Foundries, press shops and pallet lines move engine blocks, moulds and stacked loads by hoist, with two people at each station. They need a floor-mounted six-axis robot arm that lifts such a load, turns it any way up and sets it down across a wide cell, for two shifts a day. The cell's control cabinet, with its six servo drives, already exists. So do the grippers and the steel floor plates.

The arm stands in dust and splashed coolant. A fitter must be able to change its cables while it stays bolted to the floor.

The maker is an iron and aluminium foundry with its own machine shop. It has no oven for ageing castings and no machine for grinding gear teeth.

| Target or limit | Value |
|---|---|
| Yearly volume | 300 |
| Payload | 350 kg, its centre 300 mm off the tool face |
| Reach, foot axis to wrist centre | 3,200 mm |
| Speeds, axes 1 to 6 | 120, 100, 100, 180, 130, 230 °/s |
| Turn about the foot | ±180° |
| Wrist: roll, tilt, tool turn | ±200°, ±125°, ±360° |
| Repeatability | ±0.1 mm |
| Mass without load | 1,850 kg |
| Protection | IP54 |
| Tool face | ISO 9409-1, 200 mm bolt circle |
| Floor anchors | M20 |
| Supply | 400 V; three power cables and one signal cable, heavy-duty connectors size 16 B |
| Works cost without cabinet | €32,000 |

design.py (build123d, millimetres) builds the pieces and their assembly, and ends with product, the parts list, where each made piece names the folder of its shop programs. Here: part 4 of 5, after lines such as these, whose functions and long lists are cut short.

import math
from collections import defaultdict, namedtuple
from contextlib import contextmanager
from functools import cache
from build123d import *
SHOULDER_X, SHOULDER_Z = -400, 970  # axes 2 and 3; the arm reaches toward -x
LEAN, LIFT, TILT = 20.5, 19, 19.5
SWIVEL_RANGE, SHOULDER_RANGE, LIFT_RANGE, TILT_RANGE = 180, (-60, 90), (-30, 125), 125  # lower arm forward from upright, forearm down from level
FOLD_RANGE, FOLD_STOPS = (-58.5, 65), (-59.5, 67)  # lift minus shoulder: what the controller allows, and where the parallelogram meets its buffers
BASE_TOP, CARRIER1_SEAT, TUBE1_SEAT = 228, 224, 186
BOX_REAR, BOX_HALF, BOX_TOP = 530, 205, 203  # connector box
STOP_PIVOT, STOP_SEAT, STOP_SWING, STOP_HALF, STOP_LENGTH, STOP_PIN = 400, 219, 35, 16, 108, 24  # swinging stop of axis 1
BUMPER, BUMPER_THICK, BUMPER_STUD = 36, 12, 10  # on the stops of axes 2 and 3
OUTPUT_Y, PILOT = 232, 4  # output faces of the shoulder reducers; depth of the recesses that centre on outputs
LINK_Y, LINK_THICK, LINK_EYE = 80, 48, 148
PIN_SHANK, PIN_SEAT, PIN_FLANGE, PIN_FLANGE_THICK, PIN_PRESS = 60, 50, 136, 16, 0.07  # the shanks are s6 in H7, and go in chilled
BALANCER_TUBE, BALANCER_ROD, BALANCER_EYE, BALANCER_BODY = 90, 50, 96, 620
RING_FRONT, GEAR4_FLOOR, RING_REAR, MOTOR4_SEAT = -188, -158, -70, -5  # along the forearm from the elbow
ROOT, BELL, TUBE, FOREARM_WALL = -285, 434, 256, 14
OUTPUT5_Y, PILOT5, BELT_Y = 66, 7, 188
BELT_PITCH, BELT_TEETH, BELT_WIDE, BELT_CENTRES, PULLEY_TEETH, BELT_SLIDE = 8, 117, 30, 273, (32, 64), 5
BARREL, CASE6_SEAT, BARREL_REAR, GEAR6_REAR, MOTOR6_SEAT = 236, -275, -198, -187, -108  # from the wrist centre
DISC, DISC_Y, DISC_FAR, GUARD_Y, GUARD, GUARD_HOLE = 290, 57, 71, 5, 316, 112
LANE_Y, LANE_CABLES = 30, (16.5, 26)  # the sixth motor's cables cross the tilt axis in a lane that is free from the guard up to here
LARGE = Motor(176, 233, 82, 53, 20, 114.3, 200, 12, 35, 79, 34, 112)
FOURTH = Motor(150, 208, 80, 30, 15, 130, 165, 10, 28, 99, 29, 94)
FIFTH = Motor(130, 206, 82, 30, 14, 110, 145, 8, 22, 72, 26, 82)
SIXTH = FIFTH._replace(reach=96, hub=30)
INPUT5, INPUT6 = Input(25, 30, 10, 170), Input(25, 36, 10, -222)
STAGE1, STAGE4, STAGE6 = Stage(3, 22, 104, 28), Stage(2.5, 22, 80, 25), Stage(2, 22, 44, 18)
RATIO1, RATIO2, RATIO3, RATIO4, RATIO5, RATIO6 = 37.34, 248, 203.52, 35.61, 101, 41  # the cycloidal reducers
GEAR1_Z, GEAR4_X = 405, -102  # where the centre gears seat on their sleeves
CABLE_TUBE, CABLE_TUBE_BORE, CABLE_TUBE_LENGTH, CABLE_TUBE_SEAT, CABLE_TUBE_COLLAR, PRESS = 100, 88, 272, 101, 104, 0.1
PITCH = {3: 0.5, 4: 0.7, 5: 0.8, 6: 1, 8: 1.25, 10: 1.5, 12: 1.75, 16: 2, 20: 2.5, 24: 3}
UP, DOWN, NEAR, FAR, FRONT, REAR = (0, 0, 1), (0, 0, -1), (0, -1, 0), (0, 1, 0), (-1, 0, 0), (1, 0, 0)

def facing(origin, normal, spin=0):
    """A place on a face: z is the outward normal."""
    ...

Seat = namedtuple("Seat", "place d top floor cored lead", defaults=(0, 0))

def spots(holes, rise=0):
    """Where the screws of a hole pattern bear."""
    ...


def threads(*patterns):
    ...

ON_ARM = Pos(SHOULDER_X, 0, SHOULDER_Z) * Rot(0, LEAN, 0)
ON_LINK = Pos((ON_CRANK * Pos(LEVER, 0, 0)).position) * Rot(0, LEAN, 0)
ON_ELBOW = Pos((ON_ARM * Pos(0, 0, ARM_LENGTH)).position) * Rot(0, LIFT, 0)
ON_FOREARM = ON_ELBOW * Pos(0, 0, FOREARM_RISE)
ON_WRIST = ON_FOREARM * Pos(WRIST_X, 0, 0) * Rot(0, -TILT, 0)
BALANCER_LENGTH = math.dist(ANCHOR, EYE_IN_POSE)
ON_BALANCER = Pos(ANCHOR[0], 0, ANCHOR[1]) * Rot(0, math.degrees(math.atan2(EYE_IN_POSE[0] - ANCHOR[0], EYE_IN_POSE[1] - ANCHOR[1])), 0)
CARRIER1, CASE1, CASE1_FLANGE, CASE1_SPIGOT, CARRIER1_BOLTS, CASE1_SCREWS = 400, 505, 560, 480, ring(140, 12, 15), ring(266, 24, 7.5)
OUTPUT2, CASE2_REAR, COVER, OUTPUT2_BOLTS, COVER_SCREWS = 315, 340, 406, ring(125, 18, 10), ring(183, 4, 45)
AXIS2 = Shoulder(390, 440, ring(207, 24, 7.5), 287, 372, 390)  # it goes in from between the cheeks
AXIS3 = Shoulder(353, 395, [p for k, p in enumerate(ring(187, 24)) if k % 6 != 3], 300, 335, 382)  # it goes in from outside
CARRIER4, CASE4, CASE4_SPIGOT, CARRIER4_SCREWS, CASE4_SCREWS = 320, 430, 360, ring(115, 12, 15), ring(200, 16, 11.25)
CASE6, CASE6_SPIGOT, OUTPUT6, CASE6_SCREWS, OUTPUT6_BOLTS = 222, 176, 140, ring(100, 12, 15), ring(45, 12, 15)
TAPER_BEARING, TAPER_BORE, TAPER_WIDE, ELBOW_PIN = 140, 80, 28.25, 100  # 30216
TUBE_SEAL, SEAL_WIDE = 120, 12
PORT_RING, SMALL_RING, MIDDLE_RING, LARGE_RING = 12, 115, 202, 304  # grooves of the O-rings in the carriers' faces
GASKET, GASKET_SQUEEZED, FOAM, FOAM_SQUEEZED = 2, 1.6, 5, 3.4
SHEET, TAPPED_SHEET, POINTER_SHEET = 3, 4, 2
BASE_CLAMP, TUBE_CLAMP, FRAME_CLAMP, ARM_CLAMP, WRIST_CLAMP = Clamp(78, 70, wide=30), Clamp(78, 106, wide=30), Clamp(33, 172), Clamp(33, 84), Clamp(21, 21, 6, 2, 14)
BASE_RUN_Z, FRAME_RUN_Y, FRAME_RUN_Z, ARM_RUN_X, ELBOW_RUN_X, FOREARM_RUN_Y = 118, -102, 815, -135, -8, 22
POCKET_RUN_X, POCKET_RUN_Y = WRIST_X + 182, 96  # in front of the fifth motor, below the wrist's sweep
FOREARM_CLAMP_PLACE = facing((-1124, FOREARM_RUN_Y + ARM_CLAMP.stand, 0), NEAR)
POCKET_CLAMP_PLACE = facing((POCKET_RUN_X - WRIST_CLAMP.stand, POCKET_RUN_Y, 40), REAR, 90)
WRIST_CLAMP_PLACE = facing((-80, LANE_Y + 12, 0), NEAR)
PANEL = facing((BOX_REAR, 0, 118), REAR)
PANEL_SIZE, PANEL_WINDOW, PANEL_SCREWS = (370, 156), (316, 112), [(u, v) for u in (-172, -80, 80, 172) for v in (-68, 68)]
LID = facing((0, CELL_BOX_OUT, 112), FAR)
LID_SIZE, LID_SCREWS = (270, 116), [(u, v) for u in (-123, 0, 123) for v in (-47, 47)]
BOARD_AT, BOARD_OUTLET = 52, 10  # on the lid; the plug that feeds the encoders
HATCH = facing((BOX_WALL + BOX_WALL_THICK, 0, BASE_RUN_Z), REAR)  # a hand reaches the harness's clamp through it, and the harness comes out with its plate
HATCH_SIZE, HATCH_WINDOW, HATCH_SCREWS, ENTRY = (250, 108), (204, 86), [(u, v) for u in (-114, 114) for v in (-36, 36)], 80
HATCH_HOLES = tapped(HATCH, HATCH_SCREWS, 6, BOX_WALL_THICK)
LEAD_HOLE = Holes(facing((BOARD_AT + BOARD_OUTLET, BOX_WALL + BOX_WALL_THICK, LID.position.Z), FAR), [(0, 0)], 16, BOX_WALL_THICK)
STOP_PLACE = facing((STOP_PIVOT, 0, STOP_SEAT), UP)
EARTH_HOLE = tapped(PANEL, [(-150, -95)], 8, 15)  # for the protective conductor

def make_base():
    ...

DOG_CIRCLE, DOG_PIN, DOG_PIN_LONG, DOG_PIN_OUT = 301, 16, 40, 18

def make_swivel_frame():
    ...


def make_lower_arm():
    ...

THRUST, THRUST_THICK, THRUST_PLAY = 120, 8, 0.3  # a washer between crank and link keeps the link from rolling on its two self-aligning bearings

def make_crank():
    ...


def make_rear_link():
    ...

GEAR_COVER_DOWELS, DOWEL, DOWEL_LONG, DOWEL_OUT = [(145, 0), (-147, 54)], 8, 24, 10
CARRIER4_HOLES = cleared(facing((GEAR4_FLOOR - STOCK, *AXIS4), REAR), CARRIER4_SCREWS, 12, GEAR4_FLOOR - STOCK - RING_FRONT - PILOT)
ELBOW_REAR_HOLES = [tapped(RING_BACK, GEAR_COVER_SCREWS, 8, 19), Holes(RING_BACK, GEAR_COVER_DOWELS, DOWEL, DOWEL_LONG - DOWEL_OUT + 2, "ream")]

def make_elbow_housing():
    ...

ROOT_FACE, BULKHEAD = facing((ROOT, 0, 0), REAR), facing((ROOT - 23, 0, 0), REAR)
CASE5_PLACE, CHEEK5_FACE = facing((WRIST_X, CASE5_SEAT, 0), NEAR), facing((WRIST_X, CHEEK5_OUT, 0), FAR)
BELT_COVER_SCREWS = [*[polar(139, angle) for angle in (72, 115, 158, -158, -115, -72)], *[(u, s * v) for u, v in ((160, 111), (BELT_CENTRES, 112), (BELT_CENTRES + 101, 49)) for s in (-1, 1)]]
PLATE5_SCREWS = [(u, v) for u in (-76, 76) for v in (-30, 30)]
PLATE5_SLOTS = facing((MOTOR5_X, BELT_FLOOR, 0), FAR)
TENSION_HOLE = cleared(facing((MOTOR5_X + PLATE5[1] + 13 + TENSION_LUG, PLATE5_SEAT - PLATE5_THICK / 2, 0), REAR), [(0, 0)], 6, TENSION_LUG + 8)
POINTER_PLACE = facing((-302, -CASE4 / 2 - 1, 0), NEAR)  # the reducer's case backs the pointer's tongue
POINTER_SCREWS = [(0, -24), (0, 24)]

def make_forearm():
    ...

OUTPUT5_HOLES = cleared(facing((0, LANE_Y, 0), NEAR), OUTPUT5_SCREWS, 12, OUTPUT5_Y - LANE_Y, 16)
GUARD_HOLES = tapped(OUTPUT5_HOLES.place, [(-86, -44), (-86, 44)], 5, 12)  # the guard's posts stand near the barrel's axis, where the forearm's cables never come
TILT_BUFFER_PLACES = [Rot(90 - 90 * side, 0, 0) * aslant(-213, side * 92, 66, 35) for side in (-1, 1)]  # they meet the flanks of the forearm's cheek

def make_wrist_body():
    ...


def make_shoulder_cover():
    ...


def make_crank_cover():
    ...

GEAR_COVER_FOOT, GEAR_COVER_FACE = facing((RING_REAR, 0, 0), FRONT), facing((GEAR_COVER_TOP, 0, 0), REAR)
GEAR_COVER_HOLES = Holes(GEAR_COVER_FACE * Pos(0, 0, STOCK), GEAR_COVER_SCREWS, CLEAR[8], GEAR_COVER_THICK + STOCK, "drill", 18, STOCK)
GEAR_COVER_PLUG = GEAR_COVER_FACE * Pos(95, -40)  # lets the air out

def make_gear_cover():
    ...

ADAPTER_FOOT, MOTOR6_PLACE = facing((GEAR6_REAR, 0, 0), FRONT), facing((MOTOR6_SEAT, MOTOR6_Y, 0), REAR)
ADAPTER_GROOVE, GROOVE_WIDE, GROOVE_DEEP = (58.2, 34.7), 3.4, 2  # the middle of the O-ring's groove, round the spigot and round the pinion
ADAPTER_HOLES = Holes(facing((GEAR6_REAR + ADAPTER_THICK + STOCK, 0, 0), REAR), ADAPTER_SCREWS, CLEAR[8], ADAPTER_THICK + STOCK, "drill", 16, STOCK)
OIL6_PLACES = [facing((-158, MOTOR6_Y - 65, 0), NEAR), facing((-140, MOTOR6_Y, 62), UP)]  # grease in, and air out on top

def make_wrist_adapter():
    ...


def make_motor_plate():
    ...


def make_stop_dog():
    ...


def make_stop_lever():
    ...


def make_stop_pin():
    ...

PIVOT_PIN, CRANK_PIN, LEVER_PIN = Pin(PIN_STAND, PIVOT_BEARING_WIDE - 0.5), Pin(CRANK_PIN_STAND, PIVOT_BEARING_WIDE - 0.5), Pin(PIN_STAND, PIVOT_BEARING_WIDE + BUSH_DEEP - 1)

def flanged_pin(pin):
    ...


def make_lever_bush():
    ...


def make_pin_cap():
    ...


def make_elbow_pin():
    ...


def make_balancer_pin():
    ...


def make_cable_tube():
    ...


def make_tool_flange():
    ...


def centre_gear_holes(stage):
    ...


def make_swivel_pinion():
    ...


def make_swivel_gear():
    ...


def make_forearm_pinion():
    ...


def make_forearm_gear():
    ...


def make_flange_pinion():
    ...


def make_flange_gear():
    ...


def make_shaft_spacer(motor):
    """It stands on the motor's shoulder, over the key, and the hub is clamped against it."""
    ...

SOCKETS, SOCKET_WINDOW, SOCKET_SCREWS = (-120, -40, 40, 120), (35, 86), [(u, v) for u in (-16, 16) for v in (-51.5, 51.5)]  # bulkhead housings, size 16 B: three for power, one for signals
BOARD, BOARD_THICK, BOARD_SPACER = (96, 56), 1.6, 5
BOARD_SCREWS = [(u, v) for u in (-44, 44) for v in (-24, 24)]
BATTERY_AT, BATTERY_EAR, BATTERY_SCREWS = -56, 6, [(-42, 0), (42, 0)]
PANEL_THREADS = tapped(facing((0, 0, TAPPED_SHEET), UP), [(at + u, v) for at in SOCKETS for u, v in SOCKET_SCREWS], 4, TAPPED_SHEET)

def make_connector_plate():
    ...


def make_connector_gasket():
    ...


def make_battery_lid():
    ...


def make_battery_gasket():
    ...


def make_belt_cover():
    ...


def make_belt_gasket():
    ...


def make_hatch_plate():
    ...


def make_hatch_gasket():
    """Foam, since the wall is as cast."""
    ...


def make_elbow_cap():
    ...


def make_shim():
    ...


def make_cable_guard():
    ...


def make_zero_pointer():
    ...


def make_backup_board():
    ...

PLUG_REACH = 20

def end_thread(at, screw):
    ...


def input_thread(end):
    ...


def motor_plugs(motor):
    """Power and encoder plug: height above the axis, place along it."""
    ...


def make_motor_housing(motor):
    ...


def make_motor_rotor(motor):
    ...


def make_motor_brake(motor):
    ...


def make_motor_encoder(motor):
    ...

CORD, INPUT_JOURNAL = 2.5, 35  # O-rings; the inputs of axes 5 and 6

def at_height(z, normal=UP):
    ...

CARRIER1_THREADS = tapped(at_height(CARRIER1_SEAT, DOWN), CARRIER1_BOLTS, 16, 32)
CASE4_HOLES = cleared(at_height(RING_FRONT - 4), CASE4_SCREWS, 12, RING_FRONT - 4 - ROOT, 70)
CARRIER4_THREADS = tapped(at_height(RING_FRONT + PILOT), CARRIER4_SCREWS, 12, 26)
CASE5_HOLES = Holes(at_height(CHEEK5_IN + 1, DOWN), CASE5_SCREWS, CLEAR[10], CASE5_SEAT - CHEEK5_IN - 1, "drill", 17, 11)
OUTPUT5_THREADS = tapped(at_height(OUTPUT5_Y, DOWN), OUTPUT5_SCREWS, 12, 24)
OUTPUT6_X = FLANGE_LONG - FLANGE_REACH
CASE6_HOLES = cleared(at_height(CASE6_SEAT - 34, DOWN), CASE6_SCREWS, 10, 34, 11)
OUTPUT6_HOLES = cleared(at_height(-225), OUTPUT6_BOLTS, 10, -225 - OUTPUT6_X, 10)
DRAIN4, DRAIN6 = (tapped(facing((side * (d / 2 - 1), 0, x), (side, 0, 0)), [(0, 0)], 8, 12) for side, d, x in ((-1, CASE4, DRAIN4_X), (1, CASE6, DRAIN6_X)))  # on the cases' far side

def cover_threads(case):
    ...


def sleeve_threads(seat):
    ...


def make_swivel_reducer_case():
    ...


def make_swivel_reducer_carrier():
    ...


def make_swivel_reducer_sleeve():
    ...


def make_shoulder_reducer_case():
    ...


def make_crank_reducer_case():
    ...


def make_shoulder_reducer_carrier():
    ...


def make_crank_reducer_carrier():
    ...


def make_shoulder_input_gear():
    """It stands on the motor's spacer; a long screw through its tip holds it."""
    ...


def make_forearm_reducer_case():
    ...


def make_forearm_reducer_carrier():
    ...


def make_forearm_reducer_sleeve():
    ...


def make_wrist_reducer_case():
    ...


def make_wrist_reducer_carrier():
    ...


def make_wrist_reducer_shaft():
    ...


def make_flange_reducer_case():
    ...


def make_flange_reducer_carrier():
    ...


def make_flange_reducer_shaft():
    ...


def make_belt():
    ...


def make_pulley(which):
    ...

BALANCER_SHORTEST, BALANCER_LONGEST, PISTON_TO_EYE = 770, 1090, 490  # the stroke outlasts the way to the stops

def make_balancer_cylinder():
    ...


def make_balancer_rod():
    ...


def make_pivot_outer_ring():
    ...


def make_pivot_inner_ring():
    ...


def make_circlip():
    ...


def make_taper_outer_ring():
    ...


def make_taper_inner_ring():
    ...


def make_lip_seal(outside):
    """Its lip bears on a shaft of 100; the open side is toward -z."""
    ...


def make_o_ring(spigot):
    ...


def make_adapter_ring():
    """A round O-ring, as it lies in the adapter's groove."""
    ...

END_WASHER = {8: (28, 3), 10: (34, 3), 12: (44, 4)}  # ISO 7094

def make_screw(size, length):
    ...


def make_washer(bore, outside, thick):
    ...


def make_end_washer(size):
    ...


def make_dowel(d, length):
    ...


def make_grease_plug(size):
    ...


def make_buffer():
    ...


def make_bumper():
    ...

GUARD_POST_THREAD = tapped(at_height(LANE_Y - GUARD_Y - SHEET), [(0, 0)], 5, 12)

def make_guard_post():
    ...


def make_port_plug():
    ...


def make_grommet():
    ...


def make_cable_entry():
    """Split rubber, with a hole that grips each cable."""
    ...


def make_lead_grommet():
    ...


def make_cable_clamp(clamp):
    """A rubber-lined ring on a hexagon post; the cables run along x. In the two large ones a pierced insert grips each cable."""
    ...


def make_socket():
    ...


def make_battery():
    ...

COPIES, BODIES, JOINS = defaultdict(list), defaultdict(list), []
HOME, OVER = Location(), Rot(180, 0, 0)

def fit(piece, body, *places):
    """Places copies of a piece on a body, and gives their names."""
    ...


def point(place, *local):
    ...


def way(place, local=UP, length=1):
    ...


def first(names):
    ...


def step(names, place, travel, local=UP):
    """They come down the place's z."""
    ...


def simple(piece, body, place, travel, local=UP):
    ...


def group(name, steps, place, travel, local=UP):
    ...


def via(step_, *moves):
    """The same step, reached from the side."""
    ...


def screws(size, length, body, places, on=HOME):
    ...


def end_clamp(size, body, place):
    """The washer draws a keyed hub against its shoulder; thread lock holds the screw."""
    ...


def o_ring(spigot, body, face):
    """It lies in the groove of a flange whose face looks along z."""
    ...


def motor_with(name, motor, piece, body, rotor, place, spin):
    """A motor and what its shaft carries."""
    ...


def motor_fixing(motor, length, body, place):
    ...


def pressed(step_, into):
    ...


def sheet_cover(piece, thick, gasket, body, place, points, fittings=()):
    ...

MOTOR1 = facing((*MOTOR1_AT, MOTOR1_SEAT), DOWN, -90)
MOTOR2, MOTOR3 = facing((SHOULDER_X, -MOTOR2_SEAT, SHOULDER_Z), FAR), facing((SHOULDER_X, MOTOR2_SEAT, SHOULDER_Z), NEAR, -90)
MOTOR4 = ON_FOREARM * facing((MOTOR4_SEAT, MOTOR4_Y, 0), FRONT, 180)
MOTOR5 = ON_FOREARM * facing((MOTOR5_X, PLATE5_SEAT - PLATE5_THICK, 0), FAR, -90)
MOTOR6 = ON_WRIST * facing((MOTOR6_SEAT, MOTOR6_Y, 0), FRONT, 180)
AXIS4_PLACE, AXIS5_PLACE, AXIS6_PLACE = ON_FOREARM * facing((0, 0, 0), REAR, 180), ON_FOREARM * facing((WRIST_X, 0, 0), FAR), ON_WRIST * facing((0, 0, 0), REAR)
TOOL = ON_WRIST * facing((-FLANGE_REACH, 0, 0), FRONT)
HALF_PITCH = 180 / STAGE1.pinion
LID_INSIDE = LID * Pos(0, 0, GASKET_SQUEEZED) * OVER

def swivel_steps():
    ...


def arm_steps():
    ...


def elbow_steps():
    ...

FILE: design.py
def forearm_steps():
    reducer = [*fit("Forearm reducer case", "forearm", AXIS4_PLACE), *fit("Forearm reducer carrier", "elbow", AXIS4_PLACE), *fit("Forearm reducer sleeve", "forearm gear", AXIS4_PLACE)]
    gear = AXIS4_PLACE * Pos(0, 0, GEAR4_X)
    dowels = step(fit("Dowel", "elbow", *[ON_ELBOW * place for place in spots(ELBOW_REAR_HOLES[1], DOWEL_OUT - DOWEL_LONG)]), AXIS4_PLACE, DOWEL_LONG)
    pressed(dowels, "Elbow housing-1")
    return [
        *group("forearm", [
            first(fit("Forearm", "forearm", ON_FOREARM)), pressed(simple("Tube seal", "forearm", ON_FOREARM * BULKHEAD * Pos(0, 0, -SEAL_WIDE) * OVER, 45, DOWN), "Forearm-1"),
            via(simple("Arm cable clamp", "forearm", ON_FOREARM * FOREARM_CLAMP_PLACE, 60), way(ON_FOREARM, FRONT, 260), way(ON_FOREARM, NEAR, 250)),
            *group("forearm reducer", [first(reducer), simple("Small grease plug", "forearm", AXIS4_PLACE * DRAIN4.place, 12), o_ring(CASE4_SPIGOT, "forearm", AXIS4_PLACE * at_height(ROOT, DOWN)),
                                       o_ring(LARGE_RING, "elbow", AXIS4_PLACE * at_height(RING_FRONT + PILOT)) | {"travel": 130}], AXIS4_PLACE, 40),
            screws(12, 50, "forearm", spots(CASE4_HOLES), AXIS4_PLACE) | {"travel": 130}], ON_FOREARM, 140, FRONT),
        via(screws(12, 40, "elbow", spots(CARRIER4_HOLES), ON_ELBOW) | {"travel": 142}, way(ON_ELBOW, UP, 450)), simple("Forearm gear", "forearm gear", gear, 45), screws(8, 30, "forearm gear", spots(centre_gear_holes(STAGE4)), gear),
        # The gear cover is bedded on a film of flange sealant, which isn't drawn
        dowels, {"put": fit("Gear cover", "elbow", ON_FOREARM), "path": [way(ON_FOREARM, REAR, 15), way(ON_FOREARM, UP, 420)]}, screws(8, 30, "elbow", spots(GEAR_COVER_HOLES), ON_FOREARM),
        simple("Grease plug", "elbow", ON_FOREARM * GEAR_COVER_PLUG, 20),
        pressed(simple("Cable tube", "elbow", ON_FOREARM * GEAR_COVER_FACE, CABLE_TUBE_LENGTH + 60), "Gear cover-1"),
        *group("motor 4", motor_with("Forearm", FOURTH, "Forearm pinion", "elbow", "rotor 4", MOTOR4, HALF_PITCH), AXIS4_PLACE, 130), motor_fixing(FOURTH, 30, "elbow", MOTOR4),
        simple("Zero pointer", "forearm", ON_FOREARM * POINTER_PLACE, 20), screws(5, 10, "forearm", [Pos(u, v, POINTER_SHEET) for u, v in POINTER_SCREWS], ON_FOREARM * POINTER_PLACE)]


def tilt_steps():
    motor = motor_with("Tilt", FIFTH, "Motor pulley", "forearm", "rotor 5", MOTOR5, 90)
    motor[2:2] = [simple("Motor plate", "forearm", MOTOR5 * Rot(0, 0, 90), 90), motor_fixing(FIFTH, 25, "forearm", MOTOR5)]
    slides = [ON_FOREARM * PLATE5_SLOTS * Pos(*centre) for centre in PLATE5_SCREWS]
    return [
        *group("motor 5", motor, AXIS5_PLACE, 360, DOWN), step(fit("Washer M8", "forearm", *slides), AXIS5_PLACE, 70), screws(8, 30, "forearm", [place * Pos(0, 0, 2) for place in slides]),
        simple("Belt", "forearm", AXIS5_PLACE * Pos(0, 0, BELT_Y), 60), simple("Reducer pulley", "pulley", AXIS5_PLACE * Pos(0, 0, INPUT5.seat), 50), *end_clamp(INPUT5.screw, "pulley", AXIS5_PLACE * Pos(0, 0, INPUT5.seat + INPUT5.hub)),
        via(screws(6, 45, "forearm", spots(TENSION_HOLE), ON_FOREARM), way(ON_FOREARM, FAR, 150)), via(simple("Wrist cable clamp", "forearm", ON_FOREARM * POCKET_CLAMP_PLACE, 10), way(ON_FOREARM, NEAR, 300)),
        *sheet_cover("Belt cover", SHEET, "Belt gasket", "forearm", ON_FOREARM * CHEEK5_FACE, BELT_COVER_SCREWS)]

def wrist_steps():
    reducer = [*fit("Flange reducer case", "wrist", AXIS6_PLACE), *fit("Flange reducer carrier", "flange", AXIS6_PLACE), *fit("Flange reducer shaft", "flange gear", AXIS6_PLACE)]
    tilt = [*fit("Wrist reducer case", "forearm", AXIS5_PLACE), *fit("Wrist reducer carrier", "wrist", AXIS5_PLACE * Rot(0, 0, -TILT)), *fit("Wrist reducer shaft", "pulley", AXIS5_PLACE)]
    guard, aside, bolts = ON_WRIST * facing((0, GUARD_Y + SHEET, 0), NEAR), way(ON_WRIST, NEAR, 250), spots(OUTPUT6_HOLES)
    return [
        step(tilt, AXIS5_PLACE, 160, DOWN), screws(10, 35, "forearm", spots(CASE5_HOLES), AXIS5_PLACE),
        *group("wrist", [
            first(fit("Wrist body", "wrist", ON_WRIST)), *[simple("Buffer", "wrist", ON_WRIST * place, 20) for place in TILT_BUFFER_PLACES],
            *group("flange reducer", [first(reducer), simple("Small grease plug", "wrist", AXIS6_PLACE * DRAIN6.place, 12),
                                      o_ring(CASE6_SPIGOT, "wrist", AXIS6_PLACE * at_height(CASE6_SEAT)), o_ring(SMALL_RING, "flange", AXIS6_PLACE * at_height(OUTPUT6_X, DOWN))], TOOL, 110),
            screws(10, 45, "wrist", spots(CASE6_HOLES), AXIS6_PLACE), simple("Tool flange", "flange", TOOL, 30),
            via(screws(10, 80, "flange", [place for place in bolts if place.position.X > 20], AXIS6_PLACE) | {"travel": 92}, way(ON_WRIST, NEAR, 23), way(ON_WRIST, REAR, 40), aside),
            via(screws(10, 80, "flange", [place for place in bolts if place.position.X < 20], AXIS6_PLACE) | {"travel": 130}, aside),
            via(simple("Flange gear", "flange gear", AXIS6_PLACE * Pos(0, 0, INPUT6.seat), 40), aside), *end_clamp(INPUT6.screw, "flange gear", AXIS6_PLACE * Pos(0, 0, INPUT6.seat + INPUT6.hub)),
            {"group": "adapter", "steps": [first(fit("Wrist adapter", "wrist", ON_WRIST)), simple("Adapter O-ring", "wrist", ON_WRIST * ADAPTER_FOOT * Pos(0, 0, -GROOVE_DEEP / 2), 20)]},
            via(step(["@adapter"], ON_WRIST, 22, REAR), aside), screws(8, 35, "wrist", spots(ADAPTER_HOLES), ON_WRIST),
            *[simple("Small grease plug", "wrist", ON_WRIST * place, 12) for place in OIL6_PLACES]], AXIS5_PLACE, 270, DOWN),
        screws(12, 40, "wrist", spots(OUTPUT5_HOLES), ON_WRIST) | {"travel": 300}, simple("Wrist cable clamp", "wrist", ON_WRIST * WRIST_CLAMP_PLACE, 200),
        step(fit("Guard post", "wrist", *[ON_WRIST * place for place in spots(GUARD_HOLES)]), guard, 200), simple("Cable guard", "wrist", guard, 160),
        screws(5, 10, "wrist", [Pos(u, v, SHEET) for u, v in GUARD_HOLES.points], guard),
        {"group": "motor 6", "steps": motor_with("Flange", SIXTH, "Flange pinion", "wrist", "rotor 6", MOTOR6, HALF_PITCH)}, {"put": ["@motor 6"], "path": [way(ON_WRIST, REAR, 112), way(ON_WRIST, NEAR, 200)]}, motor_fixing(SIXTH, 25, "wrist", MOTOR6)]


def panel_steps():
    outside, board = PANEL * Pos(0, 0, GASKET_SQUEEZED + TAPPED_SHEET), LID_INSIDE * Pos(BOARD_AT, 0, BOARD_SPACER)
    sockets = [step([*fit("Harness socket", "base", *[outside * Pos(at, 0) for at in SOCKETS[:-1]]), *fit("Signal socket", "base", outside * Pos(SOCKETS[-1], 0))], outside, 25),
               screws(4, 10, "base", [Pos(u, v, 5) for u, v in PANEL_THREADS.points], outside)]
    cells = [step(fit("Spacer", "base", *[board * Pos(u, v, -BOARD_SPACER) for u, v in BOARD_SCREWS]), board, 10), simple("Backup board", "base", board, 20), screws(3, 10, "base", [Pos(u, v, BOARD_THICK) for u, v in BOARD_SCREWS], board),
             simple("Battery", "base", LID_INSIDE * Pos(BATTERY_AT, 0), 30), screws(4, 10, "base", [Pos(BATTERY_AT + u, v, BATTERY_EAR) for u, v in BATTERY_SCREWS], LID_INSIDE)]
    earth = spots(EARTH_HOLE)[0]
    hatch = HATCH * Pos(0, 0, FOAM_SQUEEZED)
    return [simple("Hatch gasket", "base", HATCH * Pos(0, 0, (FOAM_SQUEEZED - FOAM) / 2), 220),
            *group("hatch", [first(fit("Hatch plate", "base", hatch)), pressed(simple("Cable entry", "base", hatch * Pos(0, 0, TAPPED_SHEET), 30), "Hatch plate-1")], hatch, 220),
            screws(6, 20, "base", spots(HATCH_HOLES, TAPPED_SHEET + FOAM_SQUEEZED)) | {"travel": 220}, pressed(simple("Lead grommet", "base", LEAD_HOLE.place, 100), "Base-1"),
            *sheet_cover("Connector plate", TAPPED_SHEET, "Connector gasket", "base", PANEL, PANEL_SCREWS, sockets), *sheet_cover("Battery lid", TAPPED_SHEET, "Battery gasket", "base", LID, LID_SCREWS, cells),
            simple("Washer M8", "base", earth, 20), simple("Earth screw", "base", earth * Pos(0, 0, 2), 26)]


# ---------------------------------------------------------------- cables
BUNDLE = {4: ((-6.5, -3.8), (-11, 6.3)), 5: ((6.5, -3.8), (11, 6.3)), 6: ((0, 7.5), (0, -12.7))}  # where power and encoder cables lie in the arm's harness
IN_TUBE = {1: ((-28, 4), (-26, 20)), 2: ((-14, -20), (-29, -14)), 3: ((20, -14), (30, 6))}  # and those of the large motors in the first tube
BUNDLE_AT, BACKUP_LEAD, BACKUP_AT = 18, 6, (3, -29)  # the arm's harness lies off the tube's middle; the lead from the backup board
LOOP_Z, LOOP = 84, [(205, 0), (110, -165), (-25, -243), (-160, -190), (-215, -85), (-150, 0), (0, 0)]  # the slack in the dome: 1.2 m or more lie between the clamps, and twist by 150 degrees a metre at most


def cable_size(axis, which):
    return 7 if which else 16 if axis < 4 else 12


def in_tube(axis, which):
    return IN_TUBE[axis][which] if axis < 4 else (BUNDLE[axis][which][0], BUNDLE[axis][which][1] + BUNDLE_AT)


def piercings():
    """Each cable's diameter and its place in the tube, then the backup lead's. The loop turns this pattern half round on the way to the base's clamp."""
    return [*[(cable_size(axis, which), in_tube(axis, which)) for axis in range(1, 7) for which in (0, 1)], (BACKUP_LEAD, BACKUP_AT)]


def corners(body, place, *points):
    return [(body, (place * Pos(p)).position) for p in points]


def beside(route, *offset):
    """The route of a cable that lies so far from the middle of its bundle, where that starts."""
    side, ways = Vector(offset), [(q - p).normalized() for (_, p), (_, q) in zip(route, route[1:])]
    shifted = []
    for (body, corner), before, after in zip(route, ways[:1] + ways, ways + ways[-1:]):
        lean = side.dot(after) / (1 + before.dot(after))
        shifted.append((body, corner + side - before * lean))
        side -= (before + after) * lean
    return shifted


def cable(d, route):
    """Straight runs and bends. A bend on a joint's axis names the bodies before and after it."""
    through = [(route[0][0], route[0][1], route[1][1] - route[0][1])]
    for k, ((_, before), (body, corner), (_, after)) in enumerate(zip(route, route[1:], route[2:])):
        a, b = corner - before, after - corner
        bodies = body if isinstance(body, tuple) else (body, body)
        run = min(max(4 * d * math.tan(math.radians(a.get_angle(b)) / 2), 60 if bodies[0] != bodies[1] else 3 * d), a.length * (0.9 if k == 0 else 0.48), b.length * (0.9 if k == len(route) - 3 else 0.48))
        start = corner - a.normalized() * run
        if (start - through[-1][1]).length > d / 2 or through[-1][0] != bodies[0]:  # else one bend runs into the next
            through.append((bodies[0], start, a))
        through.append((bodies[1], corner + b.normalized() * run, b))
    through.append((route[-1][0], route[-1][1], route[-1][1] - route[-2][1]))
    return {"d": d, "finish": "black rubber", "through": [[body, [round(v, 1) for v in at], [round(v, 3) for v in heading.normalized()]] for body, at, heading in through]}


def into_plug(body, place, motor, which, straight):
    high, z = motor_plugs(motor)[which]
    return corners(body, place, *([(0, high + straight, z), (0, high, z)] if motor is LARGE else [(-PLUG_REACH - straight, high, z), (-PLUG_REACH, high, z)]))


def harness():
    inside, entry = BOX_REAR + GASKET_SQUEEZED + TAPPED_SHEET - 18, HATCH.position.X + 48
    to_tube = corners("base", HOME, (entry, 0, BASE_RUN_Z), *[(x, y, BASE_RUN_Z) for x, y in LOOP[:2]], *[(x, y, LOOP_Z) for x, y in LOOP[2:]], (0, 0, BASE_TOP))
    to_elbow = [*corners("base", HOME, (BUNDLE_AT, 0, BASE_TOP)),
                *corners("frame", HOME, (BUNDLE_AT, 0, 545), (105, -88, 615), (95, FRAME_RUN_Y, FRAME_RUN_Z), (-250, FRAME_RUN_Y, FRAME_RUN_Z)), *corners(("frame", "lower arm"), ON_ARM, (0, -120, 0)),
                *corners("lower arm", ON_ARM, (0, -110, 230), (ARM_RUN_X, 0, 460), (ARM_RUN_X, 0, 640), (-100, 0, 900), (-84, 0, 1050)),
                *corners(("lower arm", "elbow"), ON_ELBOW, (ELBOW_RUN_X, 0, -10)), *corners("elbow", ON_ELBOW, (ELBOW_RUN_X, 0, 150))]
    to_wrist = [*corners("elbow", ON_FOREARM, (80, 0, 0), (-60, 0, 0)), *corners("forearm", ON_FOREARM, (-420, 0, 0), (-780, FOREARM_RUN_Y, 0), (-1174, FOREARM_RUN_Y, 0))]

    def from_socket(y, z):
        return corners("base", HOME, (inside, y, PANEL.position.Z + z), (inside - 34, y, PANEL.position.Z + z))

    cables = []
    for which in (0, 1):  # power with brake, encoder
        w, lane, pocket, over = 28 * which, LANE_CABLES[which], POCKET_RUN_Y + LANE_CABLES[which] - WRIST_CLAMP_PLACE.position.Y + WRIST_CLAMP.stand, 78 - 6 * which
        branch = {
            1: [*corners("frame", HOME, (*IN_TUBE[1][which][::-1], 545 + w), (140 - 4 * w, -145 - 2 * w, 560 + w)), *into_plug("frame", MOTOR1, LARGE, which, 115 - w)],
            2: [*corners("frame", HOME, (*IN_TUBE[2][which][::-1], 550), (45 + w, -120, 535), (20 + w, -300, 560 + w), (-298 - w / 2, -300, 742 + w / 7), (-302 - w / 2, -480, 745 + w / 2)), *into_plug("frame", MOTOR2, LARGE, which, 75 + 2 * w)],
            3: [*corners("frame", HOME, (*IN_TUBE[3][which][::-1], 545), (w - 50, 300, 560), (-298 - w / 2, 300, 742 + w / 7), (-302 - w / 2, 470, 745 + w / 2), (-185 - w, 652 + 2 * w, 830)), *into_plug("frame", MOTOR3, LARGE, which, 70 + 2 * w)],
            4: [*corners("elbow", ON_FOREARM, (150 + 2 * w, -10, -40)), *into_plug("elbow", MOTOR4, FOURTH, which, 80)],
            5: [*corners("forearm", ON_FOREARM, (-1217, -20, -58 + w / 2)), *into_plug("forearm", MOTOR5, FIFTH, which, 49 - w / 2)],
            6: [*corners("forearm", ON_FOREARM, (-1252, pocket - 22, 10), (-1324, pocket, over), (POCKET_RUN_X, pocket, over), (POCKET_RUN_X, pocket, 0), (POCKET_RUN_X, lane, 0)), *corners(("forearm", "wrist"), ON_WRIST, (0, lane, 0)),
                *corners("wrist", ON_WRIST, (-128, lane, 0), (-128 + w / 3, 4 + w / 2, 96 - w / 2), (-62, -14 - w / 4, 100 - w / 2)), *into_plug("wrist", MOTOR6, SIXTH, which, 44 - w / 2)]}
        for axis in range(1, 7):
            route = from_socket(SOCKETS[3], 11 * axis - 33) if which else from_socket(SOCKETS[(axis - 1) % 3], -20 if axis < 4 else 20)
            a, b = in_tube(axis, which)
            route += beside(to_tube, 0, -a, -b)[:-1]
            if axis > 3:
                route += beside(to_elbow + (to_wrist if axis > 4 else []), *BUNDLE[axis][which][::-1], 0)[1:]
            cables.append(cable(cable_size(axis, which), route + branch[axis]))
    hose = [*corners("lower arm", ON_ARM, (ARM_RUN_X, 0, 560)), *to_elbow[-5:-1], *corners("elbow", ON_ELBOW, (ELBOW_RUN_X, 0, 58))]
    cables.append(cable(cable_size(6, 0), hose) | {"d": 38})  # the corrugated hose that sleeves the harness in the fork carries no current
    battery, board = LID_INSIDE * Pos(BATTERY_AT, 0, 30), LID_INSIDE * Pos(BOARD_AT, 0, BOARD_SPACER + BOARD_THICK + 7)
    cables.append(cable(4, corners("base", battery, (20, 0, 0), (20, 0, 22)) + corners("base", board, (-38, 0, 38), (-38, 0, 0))))
    backup = [(x, -BACKUP_AT[0], BASE_RUN_Z - BACKUP_AT[1]) for x in (240, entry)]
    cables.append(cable(BACKUP_LEAD, corners("base", board, (BOARD_OUTLET, 0, 0), (BOARD_OUTLET, 0, 115)) + corners("base", HOME, *backup) + from_socket(SOCKETS[3], -33)[::-1]))
    return cables


if __name__ == "__main__":
    ORDER = [*swivel_steps(), *arm_steps(), *elbow_steps(), *forearm_steps(), *wrist_steps(), *tilt_steps(), *panel_steps()]
    assembly = Compound(children=[
        *[place * make_base() for place in COPIES["Base"]],  # Base
        *[place * make_swivel_reducer_case() for place in COPIES["Swivel reducer case"]],  # Swivel reducer case
        *[place * make_swivel_reducer_carrier() for place in COPIES["Swivel reducer carrier"]],  # Swivel reducer carrier
        *[place * make_swivel_reducer_sleeve() for place in COPIES["Swivel reducer sleeve"]],  # Swivel reducer sleeve
        *[place * make_swivel_frame() for place in COPIES["Swivel frame"]],  # Swivel frame
        *[place * make_lip_seal(TUBE_SEAL) for place in COPIES["Tube seal"]],  # Tube seal
        *[place * make_stop_lever() for place in COPIES["Stop lever"]],  # Stop lever
        *[place * make_stop_pin() for place in COPIES["Stop pin"]],  # Stop pin
        *[place * make_swivel_gear() for place in COPIES["Swivel gear"]],  # Swivel gear
        *[place * make_stop_dog() for place in COPIES["Stop dog"]],  # Stop dog
        *[place * make_dowel(DOG_PIN, DOG_PIN_LONG) for place in COPIES["Dog dowel"]],  # Dog dowel
        *[place * make_cable_tube() for place in COPIES["Cable tube"]],  # Cable tube
        *[place * make_motor_housing(LARGE) for place in COPIES["Large motor"]],  # Large motor
        *[place * make_motor_rotor(LARGE) for place in COPIES["Large motor rotor"]],  # Large motor rotor
        *[place * make_motor_brake(LARGE) for place in COPIES["Large motor brake"]],  # Large motor brake
        *[place * make_motor_encoder(LARGE) for place in COPIES["Large motor encoder"]],  # Large motor encoder
        *[place * make_shaft_spacer(LARGE) for place in COPIES["Large shaft spacer"]],  # Large shaft spacer
        *[place * make_swivel_pinion() for place in COPIES["Swivel pinion"]],  # Swivel pinion
        *[place * make_cable_clamp(BASE_CLAMP) for place in COPIES["Base cable clamp"]],  # Base cable clamp
        *[place * make_cable_clamp(TUBE_CLAMP) for place in COPIES["Tube cable clamp"]],  # Tube cable clamp
        *[place * make_grease_plug(12) for place in COPIES["Grease plug"]],  # Grease plug
        *[place * make_port_plug() for place in COPIES["Port plug"]],  # Port plug
        *[place * make_buffer() for place in COPIES["Buffer"]],  # Buffer
        *[place * make_bumper() for place in COPIES["Bumper"]],  # Bumper
        *[place * make_balancer_cylinder() for place in COPIES["Balancer cylinder"]],  # Balancer cylinder
        *[place * make_balancer_rod() for place in COPIES["Balancer rod"]],  # Balancer rod
        *[place * make_crank() for place in COPIES["Crank"]],  # Crank
        *[place * make_balancer_pin() for place in COPIES["Balancer pin"]],  # Balancer pin
        *[place * make_lower_arm() for place in COPIES["Lower arm"]],  # Lower arm
        *[place * make_cable_clamp(ARM_CLAMP) for place in COPIES["Arm cable clamp"]],  # Arm cable clamp
        *[place * make_pivot_outer_ring() for place in COPIES["Pivot bearing outer ring"]],  # Pivot bearing outer ring
        *[place * make_pivot_inner_ring() for place in COPIES["Pivot bearing inner ring"]],  # Pivot bearing inner ring
        *[place * make_circlip() for place in COPIES["Circlip"]],  # Circlip
        *[place * flanged_pin(PIVOT_PIN) for place in COPIES["Pivot pin"]],  # Pivot pin
        *[place * flanged_pin(CRANK_PIN) for place in COPIES["Crank pin"]],  # Crank pin
        *[place * flanged_pin(LEVER_PIN) for place in COPIES["Lever pin"]],  # Lever pin
        *[place * make_lever_bush() for place in COPIES["Lever bush"]],  # Lever bush
        *[place * make_pin_cap() for place in COPIES["Pin cap"]],  # Pin cap
        *[place * make_washer(PIN_SHANK + 0.3, THRUST, THRUST_THICK) for place in COPIES["Thrust washer"]],  # Thrust washer
        *[place * make_shoulder_reducer_case() for place in COPIES["Shoulder reducer case"]],  # Shoulder reducer case
        *[place * make_shoulder_reducer_carrier() for place in COPIES["Shoulder reducer carrier"]],  # Shoulder reducer carrier
        *[place * make_grommet() for place in COPIES["Grommet"]],  # Grommet
        *[place * make_shoulder_cover() for place in COPIES["Shoulder cover"]],  # Shoulder cover
        *[place * make_shoulder_input_gear() for place in COPIES["Shoulder input gear"]],  # Shoulder input gear
        *[place * make_crank_reducer_case() for place in COPIES["Crank reducer case"]],  # Crank reducer case
        *[place * make_crank_reducer_carrier() for place in COPIES["Crank reducer carrier"]],  # Crank reducer carrier
        *[place * make_crank_cover() for place in COPIES["Crank cover"]],  # Crank cover
        *[place * make_shoulder_input_gear() for place in COPIES["Crank input gear"]],  # Crank input gear
        *[place * make_cable_clamp(FRAME_CLAMP) for place in COPIES["Frame cable clamp"]],  # Frame cable clamp
        *[place * make_elbow_housing() for place in COPIES["Elbow housing"]],  # Elbow housing
        *[place * make_taper_outer_ring() for place in COPIES["Taper bearing outer ring"]],  # Taper bearing outer ring
        *[place * make_taper_inner_ring() for place in COPIES["Taper bearing inner ring"]],  # Taper bearing inner ring
        *[place * make_shim() for place in COPIES["Shim"]],  # Shim
        *[place * make_lip_seal(TAPER_BEARING) for place in COPIES["Elbow seal"]],  # Elbow seal
        *[place * make_elbow_pin() for place in COPIES["Elbow pin"]],  # Elbow pin
        *[place * make_elbow_cap() for place in COPIES["Elbow cap"]],  # Elbow cap
        *[place * make_rear_link() for place in COPIES["Rear link"]],  # Rear link
        *[place * make_forearm_reducer_case() for place in COPIES["Forearm reducer case"]],  # Forearm reducer case
        *[place * make_forearm_reducer_carrier() for place in COPIES["Forearm reducer carrier"]],  # Forearm reducer carrier
        *[place * make_forearm_reducer_sleeve() for place in COPIES["Forearm reducer sleeve"]],  # Forearm reducer sleeve
        *[place * make_dowel(DOWEL, DOWEL_LONG) for place in COPIES["Dowel"]],  # Dowel
        *[place * make_forearm() for place in COPIES["Forearm"]],  # Forearm
        *[place * make_forearm_gear() for place in COPIES["Forearm gear"]],  # Forearm gear
        *[place * make_gear_cover() for place in COPIES["Gear cover"]],  # Gear cover
        *[place * make_motor_housing(FOURTH) for place in COPIES["Forearm motor"]],  # Forearm motor
        *[place * make_motor_rotor(FOURTH) for place in COPIES["Forearm motor rotor"]],  # Forearm motor rotor
        *[place * make_motor_brake(FOURTH) for place in COPIES["Forearm motor brake"]],  # Forearm motor brake
        *[place * make_motor_encoder(FOURTH) for place in COPIES["Forearm motor encoder"]],  # Forearm motor encoder
        *[place * make_shaft_spacer(FOURTH) for place in COPIES["Forearm shaft spacer"]],  # Forearm shaft spacer
        *[place * make_forearm_pinion() for place in COPIES["Forearm pinion"]],  # Forearm pinion
        *[place * make_zero_pointer() for place in COPIES["Zero pointer"]],  # Zero pointer
        *[place * make_flange_reducer_case() for place in COPIES["Flange reducer case"]],  # Flange reducer case
        *[place * make_flange_reducer_carrier() for place in COPIES["Flange reducer carrier"]],  # Flange reducer carrier
        *[place * make_flange_reducer_shaft() for place in COPIES["Flange reducer shaft"]],  # Flange reducer shaft
        *[place * make_wrist_reducer_case() for place in COPIES["Wrist reducer case"]],  # Wrist reducer case
        *[place * make_wrist_reducer_carrier() for place in COPIES["Wrist reducer carrier"]],  # Wrist reducer carrier
        *[place * make_wrist_reducer_shaft() for place in COPIES["Wrist reducer shaft"]],  # Wrist reducer shaft
        *[place * make_wrist_body() for place in COPIES["Wrist body"]],  # Wrist body
        *[place * make_tool_flange() for place in COPIES["Tool flange"]],  # Tool flange
        *[place * make_flange_gear() for place in COPIES["Flange gear"]],  # Flange gear
        *[place * make_wrist_adapter() for place in COPIES["Wrist adapter"]],  # Wrist adapter
        *[place * make_adapter_ring() for place in COPIES["Adapter O-ring"]],  # Adapter O-ring
        *[place * make_cable_clamp(WRIST_CLAMP) for place in COPIES["Wrist cable clamp"]],  # Wrist cable clamp
        *[place * make_guard_post() for place in COPIES["Guard post"]],  # Guard post
        *[place * make_grease_plug(8) for place in COPIES["Small grease plug"]],  # Small grease plug
        *[place * make_cable_guard() for place in COPIES["Cable guard"]],  # Cable guard
        *[place * make_motor_housing(SIXTH) for place in COPIES["Flange motor"]],  # Flange motor
        *[place * make_motor_rotor(SIXTH) for place in COPIES["Flange motor rotor"]],  # Flange motor rotor
        *[place * make_motor_brake(SIXTH) for place in COPIES["Flange motor brake"]],  # Flange motor brake
        *[place * make_motor_encoder(SIXTH) for place in COPIES["Flange motor encoder"]],  # Flange motor encoder
        *[place * make_shaft_spacer(SIXTH) for place in COPIES["Flange shaft spacer"]],  # Flange shaft spacer
        *[place * make_flange_pinion() for place in COPIES["Flange pinion"]],  # Flange pinion
        *[place * make_motor_housing(FIFTH) for place in COPIES["Tilt motor"]],  # Tilt motor
        *[place * make_motor_rotor(FIFTH) for place in COPIES["Tilt motor rotor"]],  # Tilt motor rotor
        *[place * make_motor_brake(FIFTH) for place in COPIES["Tilt motor brake"]],  # Tilt motor brake
        *[place * make_motor_encoder(FIFTH) for place in COPIES["Tilt motor encoder"]],  # Tilt motor encoder
        *[place * make_shaft_spacer(FIFTH) for place in COPIES["Tilt shaft spacer"]],  # Tilt shaft spacer
        *[place * make_pulley(0) for place in COPIES["Motor pulley"]],  # Motor pulley
        *[place * make_motor_plate() for place in COPIES["Motor plate"]],  # Motor plate
        *[place * make_pulley(1) for place in COPIES["Reducer pulley"]],  # Reducer pulley
        *[place * make_washer(8.4, 24, 2) for place in COPIES["Washer M8"]],  # Washer M8
        *[place * make_belt() for place in COPIES["Belt"]],  # Belt
        *[place * make_belt_cover() for place in COPIES["Belt cover"]],  # Belt cover
        *[place * make_belt_gasket() for place in COPIES["Belt gasket"]],  # Belt gasket
        *[place * make_socket() for place in COPIES["Harness socket"]],  # Harness socket
        *[place * make_socket() for place in COPIES["Signal socket"]],  # Signal socket
        *[place * make_hatch_plate() for place in COPIES["Hatch plate"]],  # Hatch plate
        *[place * make_hatch_gasket() for place in COPIES["Hatch gasket"]],  # Hatch gasket
        *[place * make_cable_entry() for place in COPIES["Cable entry"]],  # Cable entry
        *[place * make_lead_grommet() for place in COPIES["Lead grommet"]],  # Lead grommet
        *[place * make_washer(3.2, 6, BOARD_SPACER) for place in COPIES["Spacer"]],  # Spacer
        *[place * make_backup_board() for place in COPIES["Backup board"]],  # Backup board
        *[place * make_battery() for place in COPIES["Battery"]],  # Battery
        *[place * make_connector_plate() for place in COPIES["Connector plate"]],  # Connector plate
        *[place * make_connector_gasket() for place in COPIES["Connector gasket"]],  # Connector gasket
        *[place * make_battery_lid() for place in COPIES["Battery lid"]],  # Battery lid
        *[place * make_battery_gasket() for place in COPIES["Battery gasket"]],  # Battery gasket
        *[place * make_screw(8, 12) for place in COPIES["Earth screw"]],  # Earth screw
        *[place * make_o_ring(SMALL_RING) for place in COPIES["O-ring 116"]],  # O-ring 116
        *[place * make_o_ring(PORT_RING) for place in COPIES["O-ring 13"]],  # O-ring 13
        *[place * make_o_ring(CASE1_SPIGOT) for place in COPIES["O-ring 481"]],  # O-ring 481
        *[place * make_o_ring(AXIS3.spigot) for place in COPIES["O-ring 354"]],  # O-ring 354
        *[place * make_o_ring(MIDDLE_RING) for place in COPIES["O-ring 203"]],  # O-ring 203
        *[place * make_o_ring(LARGE_RING) for place in COPIES["O-ring 305"]],  # O-ring 305
        *[place * make_o_ring(CASE2_REAR) for place in COPIES["O-ring 341"]],  # O-ring 341
        *[place * make_o_ring(CASE4_SPIGOT) for place in COPIES["O-ring 361"]],  # O-ring 361
        *[place * make_o_ring(FOURTH.spigot) for place in COPIES["O-ring 131"]],  # O-ring 131
        *[place * make_o_ring(CASE6_SPIGOT) for place in COPIES["O-ring 177"]],  # O-ring 177
        *[place * make_o_ring(FIFTH.spigot) for place in COPIES["O-ring 111"]],  # O-ring 111
        *[place * make_end_washer(12) for place in COPIES["End washer M12"]],  # End washer M12
        *[place * make_end_washer(10) for place in COPIES["End washer M10"]],  # End washer M10
        *[place * make_end_washer(8) for place in COPIES["End washer M8"]],  # End washer M8
        *[place * make_screw(3, 10) for place in COPIES["Screw M3x10 with nylon patch"]],  # Screw M3x10 with nylon patch
        *[place * make_screw(4, 10) for place in COPIES["Screw M4x10 with nylon patch"]],  # Screw M4x10 with nylon patch
        *[place * make_screw(5, 10) for place in COPIES["Screw M5x10 with thread lock"]],  # Screw M5x10 with thread lock
        *[place * make_screw(6, 16) for place in COPIES["Screw M6x16 with thread lock"]],  # Screw M6x16 with thread lock
        *[place * make_screw(6, 20) for place in COPIES["Screw M6x20"]],  # Screw M6x20
        *[place * make_screw(6, 45) for place in COPIES["Screw M6x45"]],  # Screw M6x45
        *[place * make_screw(8, 20) for place in COPIES["Screw M8x20 with thread lock"]],  # Screw M8x20 with thread lock
        *[place * make_screw(8, 25) for place in COPIES["Screw M8x25"]],  # Screw M8x25
        *[place * make_screw(8, 30) for place in COPIES["Screw M8x30"]],  # Screw M8x30
        *[place * make_screw(8, 35) for place in COPIES["Screw M8x35"]],  # Screw M8x35
        *[place * make_screw(10, 25) for place in COPIES["Screw M10x25 with thread lock"]],  # Screw M10x25 with thread lock
        *[place * make_screw(10, 30) for place in COPIES["Screw M10x30"]],  # Screw M10x30
        *[place * make_screw(10, 35) for place in COPIES["Screw M10x35"]],  # Screw M10x35
        *[place * make_screw(10, 45) for place in COPIES["Screw M10x45"]],  # Screw M10x45
        *[place * make_screw(10, 80) for place in COPIES["Screw M10x80"]],  # Screw M10x80
        *[place * make_screw(12, 30) for place in COPIES["Screw M12x30 with thread lock"]],  # Screw M12x30 with thread lock
        *[place * make_screw(12, 40) for place in COPIES["Screw M12x40"]],  # Screw M12x40
        *[place * make_screw(12, 45) for place in COPIES["Screw M12x45"]],  # Screw M12x45
        *[place * make_screw(12, 50) for place in COPIES["Screw M12x50"]],  # Screw M12x50
        *[place * make_screw(12, 100) for place in COPIES["Screw M12x100"]],  # Screw M12x100
        *[place * make_screw(12, 120) for place in COPIES["Screw M12x120"]],  # Screw M12x120
        *[place * make_screw(16, 60) for place in COPIES["Screw M16x60"]],  # Screw M16x60
        *[place * make_screw(16, 140) for place in COPIES["Screw M16x140"]],  # Screw M16x140
    ])

    YELLOW, BLACK = "#f0b022 paint", "#2e2f31 paint"

    def made(material, finish, *names):
        return {name: {"folder": name.lower().replace(" ", "_"), "material": material, "finish": finish} for name in names}

    def bought(name, material, finish, grams, **more):
        return {"bought": name, "material": material, "finish": finish, "grams": grams, **more}

    def motor_pieces(name, motor, kilowatts, torque, peak, brake, kilograms):
        sold = f"AC servo motor {kilowatts} kW 400 V, {torque} N m rated, {peak} N m peak, 4500 rpm at most, IP65, with 24 V brake {brake} N m and absolute encoder, sealed keyed shaft {motor.shaft} x {motor.reach}"
        return {f"{name} motor": bought(sold, "aluminium 6063-T6", BLACK, 640 * kilograms), f"{name} motor rotor": bought(sold, "steel C45", "steel", 270 * kilograms, threads=threads(end_thread(motor.reach, motor.screw))),
                f"{name} motor brake": bought(sold, "steel C45", "blackened steel", 90 * kilograms), f"{name} motor encoder": bought(sold, "PBT-GF30", "black plastic", 150)}

    def reducer_pieces(sold, parts):
        return {name: bought(f"cycloidal reducer {sold}", "alloy steel 42CrMo4", finish, grams, **({"threads": threads(*holes)} if holes else {})) for name, (finish, grams, *holes) in parts.items()}

    def hinge(name, on, moves, place, local=UP, **more):
        return {"name": name, "type": "hinge", "on": on, "moves": moves, "at": point(place), "axis": way(place, local), **more}

    def bore(seat, size="H7", **more):
        return {"at": point(seat.place, 0, 0, seat.floor / 2), "d": seat.d, "size": size, "ra": 1.6, **more}

    def located(seat, face):
        """Datums: the face that a seat is sunk in or stands on, so far from its axis, and the seat's bore."""
        return [point(seat.place, face[0], 0, face[1]), point(seat.place, seat.d / 2, 0, seat.floor / 2)]

    def pinned(holes, position):
        return [{"at": point(place, 0, 0, -holes.depth / 2), "d": holes.d, "size": "H7", "position": position} for place in spots(holes)]

    def bores(*seats, datums=()):
        return {"general": "ISO 2768-mK", **({"datums": datums} if datums else {}), "features": [bore(seat) if isinstance(seat, Seat) else seat for seat in seats]}

    def stud(d, length):
        return [{"male": True, "d": d, "pitch": PITCH[d], "from": [0, 0, 0], "to": [0, 0, -length]}]

    PIVOT, TAPER, SPRING = "sealed spherical roller bearing BS2-2210-2RS, 50 x 90 x 28", "single-row tapered bearing, bore 80, outside 140, 28.25 wide, C 151 kN", "gas spring with bushed eyes and filling valve, 28 kN, stroke 320, rod 50"
    pieces = {
        **made("ductile iron", YELLOW, "Base", "Swivel frame", "Lower arm", "Crank", "Rear link", "Elbow housing", "Gear cover", "Wrist body", "Stop dog"),
        **made("aluminium A356", YELLOW, "Forearm", "Shoulder cover", "Crank cover", "Wrist adapter"),
        **made("case-hardening steel 16MnCr5", "steel", "Swivel pinion", "Swivel gear", "Forearm pinion", "Forearm gear", "Flange pinion", "Flange gear"),
        **made("alloy steel 42CrMo4", YELLOW, "Pivot pin", "Crank pin", "Lever pin", "Lever bush", "Elbow pin", "Stop pin"),
        **made("steel C45", "blackened steel", "Balancer pin", "Tool flange", "Cable tube", "Motor plate", "Pin cap", *[f"{name} shaft spacer" for name in ("Large", "Forearm", "Tilt", "Flange")]),
        **made("structural steel S355", YELLOW, "Stop lever"),
        **made("mild steel S235", YELLOW, "Connector plate", "Battery lid", "Belt cover", "Hatch plate", "Elbow cap"),
        **made("mild steel S235", BLACK, "Cable guard"),
        **made("stainless steel 304", "#8a8c96 paint", "Zero pointer"),
        **made("rubber NBR", "black rubber", "Connector gasket", "Battery gasket", "Belt gasket"),
        **made("foam", "black foam", "Hatch gasket"),
        **made("stainless steel 304", "stainless steel", "Shim"),
        **made("FR4", "green", "Backup board"),
        **motor_pieces("Large", LARGE, 7.5, 48, 112, 72, 38), **motor_pieces("Forearm", FOURTH, 4.8, 23, 62, 32, 21), **motor_pieces("Tilt", FIFTH, 3.1, 15, 42, 20, 15), **motor_pieces("Flange", SIXTH, 3.1, 15, 42, 20, 15),
        **reducer_pieces(f"500C, hollow, ratio {RATIO1}, 4900 N m", {"Swivel reducer case": (YELLOW, 60000), "Swivel reducer carrier": ("steel", 88000, CARRIER1_THREADS), "Swivel reducer sleeve": ("steel", 6000, sleeve_threads(GEAR1_Z))}),
        **reducer_pieces(f"900N, ratio {RATIO2}, 9000 N m", {"Shoulder reducer case": (YELLOW, 50000, cover_threads(AXIS2)), "Shoulder reducer carrier": ("steel", 98500), "Shoulder input gear": ("steel", 1500)}),
        **reducer_pieces(f"700N, ratio {RATIO3}, 7000 N m", {"Crank reducer case": (YELLOW, 24000, cover_threads(AXIS3)), "Crank reducer carrier": ("steel", 76500), "Crank input gear": ("steel", 1500)}),
        **reducer_pieces(f"320C, hollow, ratio {RATIO4}, 3136 N m", {"Forearm reducer case": (YELLOW, 30000, DRAIN4), "Forearm reducer carrier": ("steel", 43000, CARRIER4_THREADS), "Forearm reducer sleeve": ("steel", 7000, sleeve_threads(GEAR4_X))}),
        **reducer_pieces(f"260N, sealed, ratio {RATIO5}, 2550 N m, tilting moment 5900 N m, keyed input {INPUT5.shaft}", {"Wrist reducer case": (YELLOW, 12000), "Wrist reducer carrier": ("steel", 17200, OUTPUT5_THREADS), "Wrist reducer shaft": ("steel", 800, input_thread(INPUT5))}),
        **reducer_pieces(f"125N, ratio {RATIO6}, 1225 N m, keyed input {INPUT6.shaft}", {"Flange reducer case": (YELLOW, 6500, DRAIN6), "Flange reducer carrier": ("steel", 6700), "Flange reducer shaft": ("steel", 800, input_thread(INPUT6))}),
        **{name: bought(f"timing pulley HTD 8M, {teeth} teeth, {BELT_WIDE} mm belt, one flange, bore {end.shaft} with keyway", "steel C45", "blackened steel", grams)
           for name, teeth, end, grams in zip(("Motor pulley", "Reducer pulley"), PULLEY_TEETH, (FIFTH, INPUT5), (1150, 3300))},
        "Belt": bought(f"high-torque timing belt HTD 8M, {BELT_WIDE} wide, endless, {BELT_PITCH * BELT_TEETH} long, {BELT_TEETH} teeth, 1600 N working pull", "rubber", "black rubber", 160, flexible=True),
        "Balancer cylinder": bought(SPRING, "steel C45", BLACK, 18000), "Balancer rod": bought(SPRING, "steel C45", BLACK, 10000),
        "Pivot bearing outer ring": bought(PIVOT, "bearing steel 100Cr6", "ground steel", 300), "Pivot bearing inner ring": bought(PIVOT, "bearing steel 100Cr6", "ground steel", 400),
        "Taper bearing outer ring": bought(TAPER, "bearing steel 100Cr6", "ground steel", 528), "Taper bearing inner ring": bought(TAPER, "bearing steel 100Cr6", "ground steel", 1072),
        "Circlip": bought("bore circlip DIN 472 90 x 3, groove 93.5 x 3.15", "spring steel", "blackened spring steel", 38),
        "Dowel": {"bought": f"ISO2338 {DOWEL}x{DOWEL_LONG}"}, "Dog dowel": {"bought": f"ISO2338 {DOG_PIN}x{DOG_PIN_LONG}"},
        "Thrust washer": bought(f"bronze thrust washer with graphite plugs, {PIN_SHANK} x {THRUST} x {THRUST_THICK}", "phosphor bronze", "bronze", 540),
        "Bumper": bought(f"polyurethane bump stop {BUMPER} x {BUMPER_THICK}, 95 Shore A, on a steel plate with stud M{BUMPER_STUD} and thread lock", "rubber", "#f0b022 rubber", 40, threads=stud(BUMPER_STUD, 14)),
        "Adapter O-ring": bought(f"O-ring 135 x {CORD}, NBR 70", "rubber", "black rubber", 2.6),
        "Guard post": bought(f"hexagon standoff M5 x {LANE_Y - GUARD_Y - SHEET}, male and female", "free-cutting steel 11SMnPb30", "blackened steel", 25, threads=stud(5, 8) + threads(GUARD_POST_THREAD)),
        "Tube seal": bought("radial lip seal for a shaft of 100, outside 120, 12 wide, NBR", "rubber", "black rubber", 70), "Elbow seal": bought("radial lip seal for a shaft of 100, outside 140, 12 wide, NBR", "rubber", "black rubber", 130),
        "Grease plug": bought("grease plug M12 with bonded seal", "mild steel S235", YELLOW, 18, threads=stud(12, 12)),
        "Small grease plug": bought("grease plug M8 with bonded seal", "mild steel S235", YELLOW, 6, threads=stud(8, 8)),
        **{f"{name} cable clamp": bought(f"rubber-lined split clamp, bore {clamp.bore}, on a post of {clamp.stand} with stud M{clamp.stud} and thread lock", "mild steel S235", "zinc steel", grams, threads=stud(clamp.stud, 1.25 * clamp.stud))
           for name, clamp, grams in (("Frame", FRAME_CLAMP, 370), ("Arm", ARM_CLAMP, 200), ("Wrist", WRIST_CLAMP, 25))},
        **{f"{name} cable clamp": bought(f"split clamp, bore {clamp.bore}, with a rubber insert pierced 0.5 under size for {count} cables, on a post of {clamp.stand} with stud M{clamp.stud} and thread lock", "mild steel S235", "zinc steel", grams,
                                         threads=stud(clamp.stud, 1.25 * clamp.stud)) for name, clamp, count, grams in (("Base", BASE_CLAMP, 13, 560), ("Tube", TUBE_CLAMP, 12, 630))},
        "Grommet": bought("push-in rubber grommet for a hole of 70, bore 44", "rubber", "black rubber", 34),
        "Earth screw": {"bought": "ISO4762 M8x12", "finish": "zinc steel"},
        "Buffer": bought("polyurethane bump stop 30 x 8 with stud M8", "rubber", "#f0b022 rubber", 15, threads=stud(8, 10)),
        "Port plug": bought("push-in rubber plug for a hole of 46", "rubber", "black rubber", 28),
        "Harness socket": bought("heavy-duty modular bulkhead connector 16 B, keyed, 690 V, IP65, with 4 poles of 70 A, 3 of 40 A, 6 of 16 A and earth", "aluminium A380", "grey paint", 420),
        "Signal socket": bought("heavy-duty bulkhead connector 16 B, keyed, 72 poles of 10 A, IP65", "aluminium A380", "grey paint", 320),
        "Cable entry": bought(f"split rubber cable entry for a hole of {ENTRY}, pierced for 13 cables, IP65", "rubber", "black rubber", 110),
        "Lead grommet": bought(f"push-in rubber grommet for a hole of {LEAD_HOLE.d} and a cable of {BACKUP_LEAD}, IP65", "rubber", "black rubber", 4),
        "Battery": bought("lithium battery pack 3.6 V 17 Ah with protection and plug, in a holder", "ABS", "black plastic", 140),
        "Spacer": bought("aluminium round spacer M3 x 5, plain, outside 6", "aluminium 6061-T6", "aluminium", 0.3),
        "Washer M8": bought("large washer ISO 7093 M8, 24 x 2", "mild steel S235", "zinc steel", 6),
        **{f"End washer M{size}": bought(f"extra large washer ISO 7094 M{size}, {d} x {thick}", "mild steel S235", "zinc steel", round(d * d * thick / 180)) for size, (d, thick) in END_WASHER.items()},
        **{name: {"bought": f"ORING {name.split()[1]}x{CORD}"} for name in COPIES if name.startswith("O-ring")},
        **{name: {"bought": f"ISO4762 {name.split()[1]}", "finish": YELLOW if name.split()[1] in ("M8x20", "M10x25", "M12x45", "M12x50", "M5x10") else "blackened steel"} for name in COPIES if name.startswith("Screw")},
    }

    ON_SHOULDER = Pos(SHOULDER_X, 0, SHOULDER_Z)
    product = {
        "name": "Six-axis heavy-payload robot arm, 350 kg, 3200 mm",
        "yearly": 300,
        "pieces": pieces,
        "bodies": dict(BODIES),
        "joins": JOINS,
        "joints": [
            # Motor 3 turns the crank (lift), which is counted from the horizontal; the parallelogram folds the elbow by lift minus shoulder. The controller keeps all three within their ranges.
            hinge("swivel", "base", "frame", at_height(300), range=[-SWIVEL_RANGE, SWIVEL_RANGE]),
            hinge("shoulder", "frame", "lower arm", ON_SHOULDER, NEAR, range=[end + LEAN for end in SHOULDER_RANGE], after={"elbow": 31}),
            hinge("lift", "frame", "crank", ON_SHOULDER, NEAR, range=[end + LIFT for end in LIFT_RANGE]),
            hinge("elbow", "lower arm", "elbow", ON_ELBOW, NEAR, range=[end + LIFT - LEAN for end in FOLD_RANGE], after={"shoulder": 50}),
            hinge("link", "crank", "link", ON_LINK * Pos(0, LINK_Y, 0), NEAR),
            hinge("roll", "elbow", "forearm", AXIS4_PLACE * Pos(0, 0, -250), range=[-200, 200]),
            hinge("tilt", "forearm", "wrist", ON_WRIST, NEAR, range=[-TILT_RANGE - TILT, TILT_RANGE - TILT]),
            hinge("flange", "wrist", "flange", AXIS6_PLACE * Pos(0, 0, -260), range=[-360, 360]),
            hinge("balancer", "frame", "balancer", ON_BALANCER, NEAR),
            {"name": "balancer rod", "type": "slide", "on": "balancer", "moves": "balancer rod", "at": point(ON_BALANCER, 0, 0, BALANCER_BODY), "axis": way(ON_BALANCER), "range": [BALANCER_SHORTEST - BALANCER_LENGTH, BALANCER_LONGEST - BALANCER_LENGTH]},
            hinge("stop lever", "base", "stop lever", STOP_PLACE, range=[-STOP_SWING, STOP_SWING]),
            hinge("swivel gear", "frame", "swivel gear", at_height(340)), hinge("forearm gear", "elbow", "forearm gear", AXIS4_PLACE * Pos(0, 0, -240)),
            hinge("pulley", "forearm", "pulley", AXIS5_PLACE * Pos(0, 0, 160)), hinge("flange gear", "wrist", "flange gear", AXIS6_PLACE * Pos(0, 0, -250)),
            *[hinge(f"rotor {axis}", body, f"rotor {axis}", place * Pos(0, 0, -100)) for axis, (body, place) in enumerate(zip(("frame", "frame", "frame", "elbow", "forearm", "wrist"), (MOTOR1, MOTOR2, MOTOR3, MOTOR4, MOTOR5, MOTOR6)), 1)]],
